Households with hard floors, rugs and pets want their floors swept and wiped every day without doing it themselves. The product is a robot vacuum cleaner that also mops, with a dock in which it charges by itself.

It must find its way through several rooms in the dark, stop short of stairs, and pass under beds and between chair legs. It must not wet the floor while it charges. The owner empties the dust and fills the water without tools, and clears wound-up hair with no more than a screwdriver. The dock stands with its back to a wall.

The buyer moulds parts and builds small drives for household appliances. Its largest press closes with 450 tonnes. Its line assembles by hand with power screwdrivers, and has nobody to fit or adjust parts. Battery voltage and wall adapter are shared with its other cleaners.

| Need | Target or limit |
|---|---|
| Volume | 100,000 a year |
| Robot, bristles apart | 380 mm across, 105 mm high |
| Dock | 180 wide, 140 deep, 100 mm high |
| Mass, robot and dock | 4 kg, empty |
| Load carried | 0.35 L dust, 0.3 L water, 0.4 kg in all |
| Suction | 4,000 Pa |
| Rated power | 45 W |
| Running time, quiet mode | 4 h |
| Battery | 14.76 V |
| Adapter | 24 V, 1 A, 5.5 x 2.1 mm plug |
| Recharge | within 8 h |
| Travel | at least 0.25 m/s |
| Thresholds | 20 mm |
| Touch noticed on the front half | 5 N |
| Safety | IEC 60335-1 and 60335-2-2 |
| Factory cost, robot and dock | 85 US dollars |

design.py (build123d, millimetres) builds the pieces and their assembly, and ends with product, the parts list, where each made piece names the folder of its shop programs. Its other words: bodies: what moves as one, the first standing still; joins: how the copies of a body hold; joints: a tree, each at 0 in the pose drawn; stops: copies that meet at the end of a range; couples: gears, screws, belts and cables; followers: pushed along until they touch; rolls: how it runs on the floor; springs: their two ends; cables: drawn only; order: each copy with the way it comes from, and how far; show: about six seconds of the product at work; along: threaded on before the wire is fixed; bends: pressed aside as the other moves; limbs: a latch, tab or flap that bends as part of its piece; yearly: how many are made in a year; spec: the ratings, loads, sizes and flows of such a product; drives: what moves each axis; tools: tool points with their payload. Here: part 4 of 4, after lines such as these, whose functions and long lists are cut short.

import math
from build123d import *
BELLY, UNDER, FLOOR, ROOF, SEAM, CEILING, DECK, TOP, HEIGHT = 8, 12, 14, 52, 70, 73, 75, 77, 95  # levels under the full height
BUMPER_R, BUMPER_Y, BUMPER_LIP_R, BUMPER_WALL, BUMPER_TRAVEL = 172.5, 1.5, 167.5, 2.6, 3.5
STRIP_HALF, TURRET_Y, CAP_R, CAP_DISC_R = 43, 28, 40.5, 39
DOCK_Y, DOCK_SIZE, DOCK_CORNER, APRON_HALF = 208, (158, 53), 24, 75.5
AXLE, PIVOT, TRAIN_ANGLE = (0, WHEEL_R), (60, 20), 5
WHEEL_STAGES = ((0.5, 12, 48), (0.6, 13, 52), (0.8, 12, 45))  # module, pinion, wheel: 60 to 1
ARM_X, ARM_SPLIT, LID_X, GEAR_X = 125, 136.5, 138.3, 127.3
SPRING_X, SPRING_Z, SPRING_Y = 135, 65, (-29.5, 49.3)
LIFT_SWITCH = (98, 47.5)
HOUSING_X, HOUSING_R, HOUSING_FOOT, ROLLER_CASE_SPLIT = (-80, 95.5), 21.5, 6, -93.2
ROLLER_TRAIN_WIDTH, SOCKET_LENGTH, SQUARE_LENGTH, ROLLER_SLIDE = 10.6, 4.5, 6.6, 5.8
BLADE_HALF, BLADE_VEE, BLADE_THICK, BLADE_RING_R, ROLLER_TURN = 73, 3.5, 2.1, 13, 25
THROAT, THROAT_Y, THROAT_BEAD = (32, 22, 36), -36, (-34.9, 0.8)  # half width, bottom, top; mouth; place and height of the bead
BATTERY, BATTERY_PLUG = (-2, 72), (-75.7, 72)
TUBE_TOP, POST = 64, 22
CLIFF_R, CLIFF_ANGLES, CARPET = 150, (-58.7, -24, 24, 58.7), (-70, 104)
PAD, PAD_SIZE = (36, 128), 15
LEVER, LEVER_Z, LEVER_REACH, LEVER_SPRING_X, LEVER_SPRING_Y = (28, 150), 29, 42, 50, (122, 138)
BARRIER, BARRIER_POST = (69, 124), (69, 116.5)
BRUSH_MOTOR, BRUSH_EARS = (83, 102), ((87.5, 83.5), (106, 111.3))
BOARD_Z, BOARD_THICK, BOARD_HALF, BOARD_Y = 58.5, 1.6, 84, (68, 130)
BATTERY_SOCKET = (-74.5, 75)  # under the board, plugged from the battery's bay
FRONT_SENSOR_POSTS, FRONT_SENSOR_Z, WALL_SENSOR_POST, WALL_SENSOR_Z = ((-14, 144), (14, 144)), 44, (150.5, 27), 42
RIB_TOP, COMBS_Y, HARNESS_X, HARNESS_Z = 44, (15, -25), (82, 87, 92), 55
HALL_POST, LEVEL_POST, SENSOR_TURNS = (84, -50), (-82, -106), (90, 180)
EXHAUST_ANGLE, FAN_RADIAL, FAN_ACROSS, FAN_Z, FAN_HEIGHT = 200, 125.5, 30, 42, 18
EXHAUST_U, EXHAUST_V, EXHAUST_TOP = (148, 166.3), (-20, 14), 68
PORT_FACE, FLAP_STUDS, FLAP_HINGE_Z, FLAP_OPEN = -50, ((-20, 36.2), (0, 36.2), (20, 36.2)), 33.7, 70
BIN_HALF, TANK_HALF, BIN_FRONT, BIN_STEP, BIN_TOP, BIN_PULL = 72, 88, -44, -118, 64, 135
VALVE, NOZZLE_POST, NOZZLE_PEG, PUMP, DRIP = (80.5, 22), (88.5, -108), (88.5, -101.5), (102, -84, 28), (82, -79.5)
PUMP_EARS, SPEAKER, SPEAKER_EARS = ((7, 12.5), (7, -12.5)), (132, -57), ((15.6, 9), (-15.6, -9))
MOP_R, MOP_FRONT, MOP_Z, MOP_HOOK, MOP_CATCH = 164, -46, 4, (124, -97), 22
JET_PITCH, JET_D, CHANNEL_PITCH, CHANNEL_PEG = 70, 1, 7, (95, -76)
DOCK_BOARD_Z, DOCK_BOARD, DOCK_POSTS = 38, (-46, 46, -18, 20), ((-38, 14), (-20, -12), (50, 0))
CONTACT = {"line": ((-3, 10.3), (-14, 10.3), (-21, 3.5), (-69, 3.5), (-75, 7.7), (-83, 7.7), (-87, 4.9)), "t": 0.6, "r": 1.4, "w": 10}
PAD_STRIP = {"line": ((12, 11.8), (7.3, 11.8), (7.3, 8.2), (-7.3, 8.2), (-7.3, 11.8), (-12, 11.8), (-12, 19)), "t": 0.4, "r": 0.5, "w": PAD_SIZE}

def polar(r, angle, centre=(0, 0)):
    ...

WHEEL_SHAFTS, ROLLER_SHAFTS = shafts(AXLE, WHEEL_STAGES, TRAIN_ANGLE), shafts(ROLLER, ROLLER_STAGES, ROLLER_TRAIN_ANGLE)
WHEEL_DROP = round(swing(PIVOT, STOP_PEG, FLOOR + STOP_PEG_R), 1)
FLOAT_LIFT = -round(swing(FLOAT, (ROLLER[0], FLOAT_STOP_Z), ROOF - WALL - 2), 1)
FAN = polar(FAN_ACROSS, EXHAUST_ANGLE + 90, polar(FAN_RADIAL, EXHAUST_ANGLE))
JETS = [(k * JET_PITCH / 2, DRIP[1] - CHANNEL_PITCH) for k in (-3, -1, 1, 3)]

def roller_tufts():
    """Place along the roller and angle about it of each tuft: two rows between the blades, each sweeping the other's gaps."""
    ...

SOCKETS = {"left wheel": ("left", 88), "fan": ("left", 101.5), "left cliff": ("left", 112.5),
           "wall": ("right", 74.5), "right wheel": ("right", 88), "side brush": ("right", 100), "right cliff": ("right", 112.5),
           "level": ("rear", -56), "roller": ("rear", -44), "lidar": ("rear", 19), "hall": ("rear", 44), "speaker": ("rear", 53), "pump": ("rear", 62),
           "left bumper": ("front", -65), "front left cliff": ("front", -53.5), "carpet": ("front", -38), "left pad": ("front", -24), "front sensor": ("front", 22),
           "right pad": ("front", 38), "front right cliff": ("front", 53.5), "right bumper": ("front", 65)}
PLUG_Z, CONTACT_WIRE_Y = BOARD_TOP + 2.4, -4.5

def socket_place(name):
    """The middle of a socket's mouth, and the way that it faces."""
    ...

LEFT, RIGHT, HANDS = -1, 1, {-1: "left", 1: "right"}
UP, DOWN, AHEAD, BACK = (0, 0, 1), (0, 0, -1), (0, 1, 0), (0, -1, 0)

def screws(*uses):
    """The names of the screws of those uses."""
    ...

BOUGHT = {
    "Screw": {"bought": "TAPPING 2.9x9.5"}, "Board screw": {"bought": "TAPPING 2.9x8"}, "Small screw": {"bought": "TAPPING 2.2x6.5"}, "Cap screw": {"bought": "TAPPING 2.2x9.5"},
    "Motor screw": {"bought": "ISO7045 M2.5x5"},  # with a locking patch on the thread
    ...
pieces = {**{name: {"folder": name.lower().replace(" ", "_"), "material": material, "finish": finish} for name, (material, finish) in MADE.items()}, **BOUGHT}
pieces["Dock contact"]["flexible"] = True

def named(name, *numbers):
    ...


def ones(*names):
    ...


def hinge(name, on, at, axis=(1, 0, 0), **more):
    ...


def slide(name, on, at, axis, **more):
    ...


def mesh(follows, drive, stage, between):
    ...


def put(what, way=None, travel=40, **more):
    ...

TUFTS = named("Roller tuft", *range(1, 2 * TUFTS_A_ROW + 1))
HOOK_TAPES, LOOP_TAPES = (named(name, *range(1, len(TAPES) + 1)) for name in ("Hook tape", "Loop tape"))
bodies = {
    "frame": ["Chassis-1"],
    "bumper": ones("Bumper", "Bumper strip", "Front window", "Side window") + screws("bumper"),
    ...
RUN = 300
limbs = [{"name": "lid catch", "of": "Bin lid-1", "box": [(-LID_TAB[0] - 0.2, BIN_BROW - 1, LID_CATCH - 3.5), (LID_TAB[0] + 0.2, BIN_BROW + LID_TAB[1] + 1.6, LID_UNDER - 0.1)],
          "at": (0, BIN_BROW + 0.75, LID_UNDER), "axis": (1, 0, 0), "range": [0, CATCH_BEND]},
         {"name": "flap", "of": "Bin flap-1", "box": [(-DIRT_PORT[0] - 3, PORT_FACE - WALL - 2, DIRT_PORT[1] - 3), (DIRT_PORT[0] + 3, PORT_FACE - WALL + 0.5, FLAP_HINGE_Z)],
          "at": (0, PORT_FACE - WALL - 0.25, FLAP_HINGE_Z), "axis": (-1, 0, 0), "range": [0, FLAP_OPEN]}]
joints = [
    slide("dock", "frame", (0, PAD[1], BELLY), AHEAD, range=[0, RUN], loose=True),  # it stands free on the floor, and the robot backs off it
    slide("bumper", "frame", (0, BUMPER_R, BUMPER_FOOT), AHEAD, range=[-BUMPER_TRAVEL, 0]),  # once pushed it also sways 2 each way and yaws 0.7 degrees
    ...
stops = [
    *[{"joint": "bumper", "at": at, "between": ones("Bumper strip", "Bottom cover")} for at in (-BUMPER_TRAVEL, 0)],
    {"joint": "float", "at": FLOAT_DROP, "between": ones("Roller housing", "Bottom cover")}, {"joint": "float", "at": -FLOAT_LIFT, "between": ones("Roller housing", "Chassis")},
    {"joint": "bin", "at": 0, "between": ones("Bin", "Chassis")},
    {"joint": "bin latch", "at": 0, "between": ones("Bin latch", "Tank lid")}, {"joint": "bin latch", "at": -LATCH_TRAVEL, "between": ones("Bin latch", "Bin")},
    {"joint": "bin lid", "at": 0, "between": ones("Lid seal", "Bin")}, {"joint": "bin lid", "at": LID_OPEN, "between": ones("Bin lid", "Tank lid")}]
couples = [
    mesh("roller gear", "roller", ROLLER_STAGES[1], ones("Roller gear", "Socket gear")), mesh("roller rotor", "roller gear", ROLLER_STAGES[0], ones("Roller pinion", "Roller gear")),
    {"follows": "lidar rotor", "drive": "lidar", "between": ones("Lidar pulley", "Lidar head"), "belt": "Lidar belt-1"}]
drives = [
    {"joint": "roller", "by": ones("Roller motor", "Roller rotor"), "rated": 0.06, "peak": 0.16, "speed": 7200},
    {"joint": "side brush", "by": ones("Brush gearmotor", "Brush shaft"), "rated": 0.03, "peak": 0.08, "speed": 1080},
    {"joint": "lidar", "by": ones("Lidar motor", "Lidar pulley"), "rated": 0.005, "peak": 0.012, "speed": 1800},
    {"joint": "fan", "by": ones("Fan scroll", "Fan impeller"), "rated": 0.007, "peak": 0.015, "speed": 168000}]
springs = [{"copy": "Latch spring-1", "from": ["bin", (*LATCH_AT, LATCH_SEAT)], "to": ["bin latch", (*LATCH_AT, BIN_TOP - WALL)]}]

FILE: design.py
joins = [
    [*ones("Top plate", "Top frame"), "snap"], [*ones("Gloss strip", "Top frame"), "glue"], [*ones("Turret disc", "Turret cap"), "glue"],
    [*ones("Front window", "Bumper"), "glue"], [*ones("Side window", "Bumper"), "glue"],
    [*ones("Caster stem", "Caster fork"), "press"], [*ones("Caster pin", "Caster fork"), "snap"], [*ones("Tail pin", "Chassis"), "snap"], [*ones("Caster clip", "Caster stem"), "snap"],
    *[[pin, "Roller housing-1", "press"] for pin in named("Float pin", 1, 2)], [*ones("Bellows", "Chassis"), "press"], [*ones("Roller guard", "Roller housing"), "snap"],
    [*ones("Guard lip", "Roller guard"), "glue"], [*ones("Roller pinion", "Roller rotor"), "press"],
    [*ones("Roller bush", "Roller gear case"), "press"], [*ones("Roller plug", "Roller core"), "glue"], [*ones("Roller bearing inner", "Roller plug"), "press"],
    [*ones("Roller bearing outer", "Idle cap"), "press"], [*ones("Roller blade", "Roller core"), "overmould"], *[[tuft, "Roller core-1", "press"] for tuft in TUFTS],
    ["Felt ring-1", "Roller core-1", "glue"], ["Felt ring-2", "Roller plug-1", "glue"], *[["Side brush-1", tuft, "overmould"] for tuft in named("Side tuft", 1, 2, 3)],
    [*ones("Duct gasket", "Chassis"), "glue"], [*ones("Lid seal", "Bin lid"), "glue"], [*ones("Breather", "Tank lid"), "glue"],
    [*ones("Port gasket", "Inlet duct"), "glue"], [*ones("Fan gasket", "Inlet duct"), "glue"], *[[pad_, "Bottom cover-1", "glue"] for pad_ in named("Battery pad", 1, 2)],
    [*ones("Tank lid", "Bin"), "weld"], *[[pin, "Tank lid-1", "press"] for pin in named("Lid pin", 1, 2)], [*ones("Filter", "Filter frame"), "press"], [*ones("Filter frame", "Bin"), "rests"], [*ones("Filter seal", "Filter frame"), "glue"],
    [*ones("Bin magnet", "Bin"), "glue"], [*ones("Tank plug", "Tank lid"), "press"], [*ones("Tank valve", "Bin"), "press"], [*ones("Bin flap", "Bin"), "press"],
    [*ones("Suction hose", "Tank nozzle"), "press"], [*ones("Suction hose", "Pump"), "press"], [*ones("Drip hose", "Pump"), "press"], [*ones("Drip hose", "Chassis"), "press"],
    [*ones("Mop plate", "Chassis"), "snap"], [*ones("Channel lid", "Mop plate"), "weld"], [*ones("Drip seal", "Channel lid"), "glue"],
    *[[tape, "Mop plate-1", "glue"] for tape in HOOK_TAPES], *[[tape, "Mop cloth-1", "sew"] for tape in LOOP_TAPES],
    [*ones("Dock window", "Dock shell"), "glue"], [*ones("Light pipe", "Dock shell"), "glue"], *[[foot, "Dock base-1", "glue"] for foot in named("Dock foot", 1, 2, 3, 4)]]
followers, wheel_modules = [], []
for n, s in ((1, LEFT), (2, RIGHT)):
    hand, out, inward = HANDS[s], (s, 0, 0), (-s, 0, 0)
    arm, lid, carrier = (f"{hand.title()} {piece}-1" for piece in ("wheel arm", "gear lid", "wheel carrier"))
    motor, rotor, pinion, first, second, gear, axle, hub, tyre, inner, outer, pivot, stop, spring, lever, plunger = (f"{piece}-{n}" for piece in (
        "Wheel motor", "Wheel rotor", "Wheel pinion", "First gear", "Second gear", "Axle gear", "Axle", "Wheel hub", "Tyre", "Inner bush", "Outer bush", "Pivot pin", "Stop pin", "Wheel spring", "Bumper lever", "Lift plunger"))
    pins, swing_arm, wheel = named("Gear pin", 2 * n - 1, 2 * n), f"{hand} arm", f"{hand} wheel"
    train = [f"{hand} rotor", f"{hand} first gear", f"{hand} second gear", wheel]
    bodies |= {swing_arm: [arm, lid, motor, inner, outer, stop, *pins, *screws(f"{hand} lid", f"{hand} motor")], f"{hand} lever": [lever], f"{hand} lift switch": [plunger],
               **dict(zip(train, ([rotor, pinion], [first], [second], [gear, axle, hub, tyre])))}
    joints += [hinge(swing_arm, "frame", (s * ARM_X, *PIVOT), range=[0, WHEEL_DROP], lifted=True),
               *[hinge(name, swing_arm, (s * GEAR_X, *spot)) for name, spot in zip(train, WHEEL_SHAFTS)],
               hinge(f"{hand} lever", "frame", (s * LEVER[0], LEVER[1], LEVER_Z), (0, 0, s), range=[-5, 0]),
               slide(f"{hand} lift switch", "frame", (s * LIFT_SWITCH[0], LIFT_SWITCH[1], FLOOR + 6), UP, range=[-2, 0])]
    stops += [{"joint": swing_arm, "at": 0, "between": [lid, carrier]}, {"joint": swing_arm, "at": WHEEL_DROP, "between": [stop, "Chassis-1"]}]
    couples += [mesh(train[k], train[k + 1], WHEEL_STAGES[k], between) for k, between in ((2, [second, gear]), (1, [first, second]), (0, [pinion, first]))]
    followers += [{"joint": f"{hand} lever", "between": [lever, "Bumper-1"], "toward": 1}, {"joint": f"{hand} lift switch", "between": [plunger, motor], "toward": 1}]
    drives.insert(n - 1, {"joint": wheel, "by": [motor, rotor], "rated": 0.2, "peak": 0.6, "speed": 510})
    springs += [{"copy": spring, "from": ["frame", (s * SPRING_X, SPRING_Y[0], SPRING_Z)], "to": [swing_arm, (s * SPRING_X, SPRING_Y[1], SPRING_Z)]},
                {"copy": f"Lever spring-{n}", "from": ["frame", (s * LEVER_SPRING_X, LEVER_SPRING_Y[0], LEVER_Z)], "to": [f"{hand} lever", (s * LEVER_SPRING_X, LEVER_SPRING_Y[1], LEVER_Z)]}]
    joins += [[tyre, hub, "overmould"], *[[a, b, "press"] for a, b in ((inner, arm), (outer, lid), (stop, lid), (pinion, rotor), (hub, axle), (gear, axle), (pivot, carrier))]]
    wheel_modules += [
        {"group": wheel, "steps": [put(hub), put(tyre, in_place="poured"), put(axle, inward)]},  # the tyre is injected over the hub
        {"group": f"{hand} lid", "steps": [put(lid), put(outer, inward)]},
        {"group": f"{hand} module", "steps": [
            put(arm), put([inner, *pins], out), put([motor, rotor], inward), put(screws(f"{hand} motor"), out), put(pinion, out), put(f"@{wheel}", inward), put([first, gear], out), put(second, out),
            put(f"@{hand} lid", out), put(screws(f"{hand} lid"), out), put(carrier, path=[(0, -26, 0), (0, 0, 70)]), put([pivot, stop], out, 50), put(spring, UP)]},
        put(f"@{hand} module", UP, 90)]

order = [
    put("Chassis-1"),
    *[{"group": f"{name} roller", "steps": [put(f"{name.title()} roller-1"), put(f"{name.title()} pin-1", (1, 0, 0))]} for name in ("caster", "tail")], put("@tail roller", DOWN),
    {"group": "caster", "steps": [put("Caster fork-1"), put("Caster stem-1", UP), put("@caster roller", DOWN)]},
    put("@caster", DOWN, 50), put("Caster clip-1", (-1, 0, 0), 10), put(named("Light barrier", 1, 2), UP, 60),
    *[step for n in (1, 2) for step in ({"group": f"lever {n}", "steps": [put(f"Bumper lever-{n}"), put(f"Lever spring-{n}", BACK)]}, put(f"@lever {n}", UP, 60), put([f"Lift switch-{n}", f"Lift plunger-{n}"], UP, 60))],
    put(named("Lever washer", 1, 2), UP), put(screws("levers"), UP),
    put(ones("Front sensor", "Bin sensor", "Level sensor", "Speaker"), UP, 60), put(screws("sensors"), UP, 60),
    put(ones("Brush gearmotor", "Brush shaft"), UP, 70),
    {"group": "water feed", "steps": [put("Pump-1"), put(ones("Suction hose", "Drip hose"), (-1, 0, 0)), put("Tank nozzle-1", BACK)]},
    put("@water feed", UP, 60), put(screws("units", "nozzle"), UP, 60),
    *wheel_modules, put(screws("carriers"), DOWN), put("Wall sensor-1", UP), put(screws("wall sensor"), UP),
    {"group": "inlet", "steps": [put("Inlet duct-1"), put("Port gasket-1", (1, 0, 0)), put("Fan gasket-1", UP)]}, put("Duct gasket-1", UP, 60), put("@inlet", UP, 60), put(screws("inlet"), DOWN),
    {"group": "blower", "steps": [put(ones("Fan scroll", "Fan impeller", "Fan board")), put("Exhaust duct-1", (*polar(1, EXHAUST_ANGLE - 90), 0)), put("Exhaust foam-1", (*polar(1, EXHAUST_ANGLE), 0))]},
    put("@blower", UP, 70), put(screws("fan"), UP),
    put("Main board-1", UP), put(screws("main board"), UP),
    put(ones(*(name for name in BOUGHT if name.startswith("Lidar"))), UP), put(screws("lidar"), UP),
    {"group": "roller", "steps": [
        put("Roller core-1"), put("Roller blade-1", in_place="poured"), *[put(tuft, (0, *polar(1, angle + ROLLER_TURN))) for tuft, (_, angle) in zip(TUFTS, roller_tufts())],
        put("Roller plug-1", (1, 0, 0)), put("Felt ring-1", (-1, 0, 0)), put("Felt ring-2", (1, 0, 0)), put(ones("Roller bearing inner", "Roller bearing outer"), (1, 0, 0)), put("Idle cap-1", (1, 0, 0))]},
    {"group": "roller drive", "steps": [
        put("Roller gear case-1"), put(ones("Roller motor", "Roller rotor"), (1, 0, 0)),
        *[put(step, (-1, 0, 0)) for step in (ones("Roller bush", "Roller gear pin") + screws("roller motor"), ones("Socket gear", "Roller pinion"), "Roller gear-1", "Roller gear lid-1", screws("roller lid"))]]},
    {"group": "guard", "steps": [put("Roller guard-1"), put("Guard lip-1", DOWN)]},
    {"group": "roller module", "steps": [
        put("Roller housing-1"), put("Float pin-1", (-1, 0, 0)), put("Float pin-2", (1, 0, 0)), put("Bellows-1", BACK), put("@roller drive", (-1, 0, 0), 60), put(screws("roller case"), (-1, 0, 0))]},
    {"group": "filter", "steps": [put("Filter frame-1"), put("Filter seal-1", (-1, 0, 0)), put("Filter foam-1", UP), put("Filter-1", UP)]},
    {"group": "bin lid", "steps": [put("Bin lid-1"), put("Lid seal-1", DOWN)]},
    {"group": "bin", "steps": [
        put("Bin-1"), put(ones("Bin magnet", "Latch spring"), UP, 60), put("Tank valve-1", AHEAD, 90), put("Bin flap-1", path=[(0, -10, 0), (0, 0, 50)]), put("Bin latch-1", UP), put("Tank lid-1", UP), put(ones("Tank plug", "Breather"), UP),
        put("@filter", UP), put("@bin lid", path=[(0, 0.8, 0), (0, 0, 30)]), put("Lid pin-1", (-1, 0, 0)), put("Lid pin-2", (1, 0, 0))]},
    {"group": "top", "steps": [put("Top frame-1"), put("Keypad-1", UP), put("Gloss strip-1", UP), put("Top plate-1", UP), put("Turret cap-1", UP), put(screws("cap"), DOWN), put("Turret disc-1", UP)]},
    put("@roller module", DOWN, 80),
    {"group": "bumper", "steps": [put("Bumper-1"), put("Front window-1", BACK), put("Side window-1", (-1, 0, 0))]},
    put("@bumper", AHEAD, 190), put("Bumper strip-1", DOWN), put(screws("bumper"), DOWN),
    put([*ones("Battery", "Battery plug", "Carpet sensor"), *named("Charging pad", 1, 2), *named("Cliff sensor", 1, 2, 3, 4)], DOWN, 60),
    {"group": "cover", "steps": [put("Bottom cover-1"), put(named("Battery pad", 1, 2), UP)]}, put("@cover", DOWN), put(screws("cover"), DOWN),
    put("@roller", path=[(ROLLER_SLIDE, 0, 0), (0, 0, -50)]), put("@guard", DOWN), put("@bin", BACK, 140), put("@top", UP), put(screws("top"), DOWN, 70),
    {"group": "brush", "steps": [put(named("Side tuft", 1, 2, 3)), put("Side brush-1", in_place="poured")]},
    put("@brush", DOWN), put(screws("brush"), DOWN),
    {"group": "mop", "steps": [put("Mop plate-1"), put("Channel lid-1", UP), put("Drip seal-1", UP), put(HOOK_TAPES + LOOP_TAPES, DOWN), put("Mop cloth-1", DOWN)]}, put("@mop", DOWN),
    {"group": "dock shell", "steps": [put("Dock shell-1"), put("Light pipe-1", DOWN, 90), put("Dock window-1", path=[(0, 8, 0), (0, 0, -70)])]},
    {"group": "dock", "steps": [
        put("Dock base-1"), put(named("Dock contact", 1, 2), UP), put(screws("contacts"), UP), put("Dock board-1", UP, 60), put(screws("dock board"), UP),
        put("@dock shell", UP, 90), put(screws("dock"), DOWN, 90), put(named("Dock foot", 1, 2, 3, 4), DOWN)]},
    put("@dock", AHEAD, 80)]


def wire(d, corners, colours, first="frame", last="frame", square_to=UP):
    """Cores side by side along straight runs, with a bend of over three diameters' radius at each corner."""
    points, colours = [Vector(corner) for corner in corners], colours.split()
    runs = [(b - a).normalized() for a, b in zip(points, points[1:])]
    side = runs[0].cross(Vector(square_to)) if len(colours) > 1 else Vector()
    way = [(points[0], runs[0], side)]
    for corner, before, after in zip(points[1:], runs, runs[1:]):
        angle = before.get_angle(after)
        back = (2.9 + 0.5 * len(colours)) * d * math.tan(math.radians(angle) / 2)
        way.append((corner - before * back, before, side))
        side = side.rotate(Axis((0, 0, 0), before.cross(after)), angle)
        way.append((corner + after * back, after, side))
    way.append((points[-1], runs[-1], side))
    return [{"d": d, "finish": f"{colour} rubber",
             "through": [[first if k < len(way) - 2 else last, [round(v, 2) for v in at + side * 1.05 * d * (n - (len(colours) - 1) / 2)], [round(v, 3) for v in run]] for k, (at, run, side) in enumerate(way)]}
            for n, colour in enumerate(colours)]


def lead(socket, d, reach, *corners, beside=0, colours="red black", **more):
    """From a socket of the main board: straight out by reach, then by the corners."""
    (x, y), (u, v) = socket_place(socket)
    x, y = x + beside * abs(v), y + beside * abs(u)
    return wire(d, [(x - u, y - v, PLUG_Z), (x + u * reach, y + v * reach, PLUG_Z), *corners], colours, **more)


# Rails: battery 14.76 V, 3 A (45 W), with the thermistor's core, through the in-line plug, a 5 A fuse and the FDS9435A main switch: wheel drivers, roller, side brush, fan.
#        From the in-line plug to the board each pole has two cores, one to each 3 A contact of the JST XH socket.
#        The left key turns that switch on, the controller holds it and lets it go on a long press or a low pack, which it reads at all times.
#        5 V, 3 A from the TPS5430, fed by that rail or the dock: rangefinder (switched), pump, amplifier. 3.3 V, 0.8 A from the AMS1117: processors, gyroscope, sensors.
#        Dock 24 V, 1 A from the adapter's barrel plug, through a 1.1 A resettable fuse and a switch that shuts only on the robot, over contacts and pads to the BQ24610 charger (16.76 V, 1.1 A).
# Wheel motors (0.9 A stalled): a DRV8870 each, which limits the current and brakes by shorting; Hall encoder and lift switch to the controller; "left wheel" and "right wheel" leads.
# Roller (2 A jammed) and side brush (0.3 A), each sensed by a shunt, pump (0.15 A), rangefinder motor (0.1 A): a low-side MOSFET each; leads of those names.
# Fan (1.9 A): its own driver, with PWM and speed lines, "fan" lead. Rangefinder data: serial port of the mapping module, "lidar" lead.
# Cliff, carpet, front, wall, bumper, bin and water level sensors: inputs of the controller, a lead each. Speaker: PAM8302A.
# Stop: either key, a dropped wheel, a cliff, the bumper, a stalled wheel or a tilt takes the drivers' inputs low; the main switch and the pack's protection board cut the rail.
SIGNAL, THIN, POWER, FAN_LANE = 1.2, 0.9, 1.5, -99.4  # a sheathed sensor lead, single cores; the gap beside the left wheel
cables = [
    *[core for colours, off in (("black white red", 0), ("black red", 1.05 * POWER)) for core in wire(POWER, [(BATTERY_PLUG[0], y, z) for y, z in (
        (BATTERY_SOCKET[1] - off, BOARD_Z - 6), (BATTERY_SOCKET[1] - off, 43 - off), (89 - off, 43 - off), (89 - off, BELLY + 5.5 + off), (BATTERY_PLUG[1] + 8.5, BELLY + 5.5 + off))], colours, square_to=AHEAD)],
    *wire(POWER, [(BATTERY_PLUG[0], y, z) for y, z in ((BATTERY_PLUG[1] - 8.5, BELLY + 5.5), (55.5, BELLY + 5.5), (55.5, 32))] + [(BATTERY[0] - 66.5, 55.5, 32)], "red white black"),
    *lead("fan", 1.1, 18, (-102, 70, 57), (FAN_LANE, 40, 56), (FAN_LANE, -30, 56), (FAN_LANE, -44, 67), (FAN[0] + 2, FAN[1] + 16, 67), colours="red black blue yellow"),
    *lead("roller", POWER, 18, (-33, 38, 57), (-31, 12, 56), (HOUSING_X[0] + 41, 8.8, 56), last="float"),
    *lead("side brush", THIN, 9, (BRUSH_MOTOR[0] + 10, BRUSH_MOTOR[1], 51)),
    *lead("lidar", THIN, 6, (6, 48, 56), (6, -6, 56), (19, -6, 61.4), (19, TURRET_Y - 19, 61.4), colours="red black white red black"),
    *lead("level", SIGNAL, 22, (FAN_LANE, 38, 67), (FAN_LANE, -24, 67), (LEVEL_POST[0], -50, 67), (LEVEL_POST[0], LEVEL_POST[1] - 3.5, 67), (LEVEL_POST[0], LEVEL_POST[1] - 3.5, POST + 11), colours="blue"),
    *lead("hall", SIGNAL, 16, (68, 44, HARNESS_Z), (HARNESS_X[0], 30, HARNESS_Z), (HARNESS_X[0], -36, HARNESS_Z), (HALL_POST[0] - 3.5, HALL_POST[1], 52), (HALL_POST[0] - 3.5, HALL_POST[1], POST + 11), colours="yellow"),
    *lead("speaker", THIN, 12, (73, 49, HARNESS_Z), (HARNESS_X[1], 32, HARNESS_Z), (HARNESS_X[1], -47, HARNESS_Z), (104, -51, 42), (SPEAKER[0] - 13, SPEAKER[1], 38), (SPEAKER[0] - 13, SPEAKER[1], POST + 4)),
    *lead("pump", THIN, 8, (79, 54, 56), (HARNESS_X[2], 34, HARNESS_Z), (HARNESS_X[2], -64, HARNESS_Z), (PUMP[0] + 32, PUMP[1], 50), (PUMP[0] + 32, PUMP[1], PUMP[2] + 7.7)),
    *lead("wall", SIGNAL, 20, (120, 74, 58.5), (137, 74, 58.5), (146, 55, 58.5), (WALL_SENSOR_POST[0] - 2, WALL_SENSOR_POST[1] + 20, 52), colours="white"),
    *lead("front sensor", SIGNAL, 10, (22, 143, 51), (22, 149, 51), colours="white"),
    *lead("carpet", SIGNAL, 7, (-38, 137, 50), (*CARPET, 44), (*CARPET, POST), colours="blue")]
for s in (LEFT, RIGHT):
    hand, (ox, oy), (fx, fy) = HANDS[s], *(polar(CLIFF_R - inward, 90 - angle) for inward, angle in ((0, CLIFF_ANGLES[3]), (4, CLIFF_ANGLES[2])))
    colour = "red" if s == RIGHT else "black"
    cables += [
        *lead(f"{hand} wheel", THIN, 10, (s * 94, 88, 45), (s * 90, 78, 40), (s * 90, WHEEL_SHAFTS[0][0] + 9.8, 40), colours="red black blue white green", last=f"{hand} arm"),
        *lead(f"{hand} wheel", THIN, 15, (s * 99, 78, 34), (s * 91, 72, 18), (s * 91, 61, 18), (s * (LIFT_SWITCH[0] - 2), LIFT_SWITCH[1] + 6.2, 18), beside=-5, colours="yellow black"),
        *lead(f"{hand} cliff", SIGNAL, 6, (s * 124, 90, 56), (s * ox, oy, 35), (s * ox, oy, POST), colours="white"),
        *lead(f"front {hand} cliff", SIGNAL, 6, (s * 54, 136, 48), (s * 59, 127, 43), (s * 59, 127, 18), (s * fx, fy, 18), colours="white"),
        *lead(f"{hand} bumper", SIGNAL, 8, (s * 64, 138, 48), (s * 64.5, BARRIER[1], 44), (s * 64.5, BARRIER[1], POST + 11), colours="yellow"),
        *lead(f"{hand} pad", POWER, 7, (SOCKETS[f"{hand} pad"][1], 137, 50), (s * PAD[0], PAD[1] - 12, 42), (s * PAD[0], PAD[1] - 12, PAD_STRIP["line"][-1][1]), colours=colour),
        *wire(POWER, [(s * PAD[0], DOCK_Y + CONTACT_WIRE_Y, z) for z in (CONTACT["line"][0][1] + CONTACT["t"] / 2, DOCK_BOARD_Z)], colour, "dock", "dock")]


def at_work(back, turns, **more):
    return {"roll": -back, "dock": back, "side brush": 360 * turns, "roller": -720 * turns, "fan": -1080 * turns, "lidar": 360 * turns, **more}


product = {
    "name": "Robot vacuum and mop with laser turret and charging dock", "yearly": 100000,
    "pieces": pieces, "bodies": bodies, "joins": joins, "joints": joints, "stops": stops, "limbs": limbs, "bends": [ones("Bellows", "Bin"), ones("Bellows", "Roller housing")], "couples": couples, "followers": followers, "springs": springs, "drives": drives,
    "rolls": {"along": AHEAD, "wheels": [["left wheel", "Tyre-1"], ["right wheel", "Tyre-2"], ["caster roller", "Caster roller-1"]]},
    "tools": [{"on": "Bin-1", "at": (0, BIN_STEP, FAN_Z), "payload_kg": 0.4}],  # 0.3 litres of water, and dust
    "cables": cables, "order": order,
    "show": [
        {"move": {"roll": -120, "dock": 120, "lidar": 180}, "seconds": 0.9},
        {"move": at_work(RUN, 2), "seconds": 1.3, "steady": True},
        {"move": at_work(190, 4, float=-FLOAT_LIFT), "seconds": 1.1, "steady": True},
        {"move": at_work(90, 6, float=0, bumper=-BUMPER_TRAVEL), "seconds": 1.1, "steady": True},
        {"move": at_work(130, 7, bumper=0), "seconds": 0.7, "steady": True},
        {"move": {"roll": 0, "dock": 0, "lidar": 360 * 8}, "seconds": 1}],
    "spec": {
        "grams": 3440, "size": [None, None, HEIGHT], "volts": 14.76, "watts": 45, "run_hours": 4,
        "flows": [{"of": "air", "bar": 0.04, "in": (0, THROAT_Y + 2, sum(THROAT[1:]) / 2), "out": (*polar(EXHAUST_U[0] + 8, EXHAUST_ANGLE), FAN_Z + FAN_HEIGHT / 2), "open": {"flap": FLAP_OPEN}, "bore": 6},
                  {"of": "water", "bar": 0.3, "in": (VALVE[0], BIN_STEP - 9, VALVE[1]), "out": (*JETS[0], MOP_Z + 1), "bore": JET_D}]}}
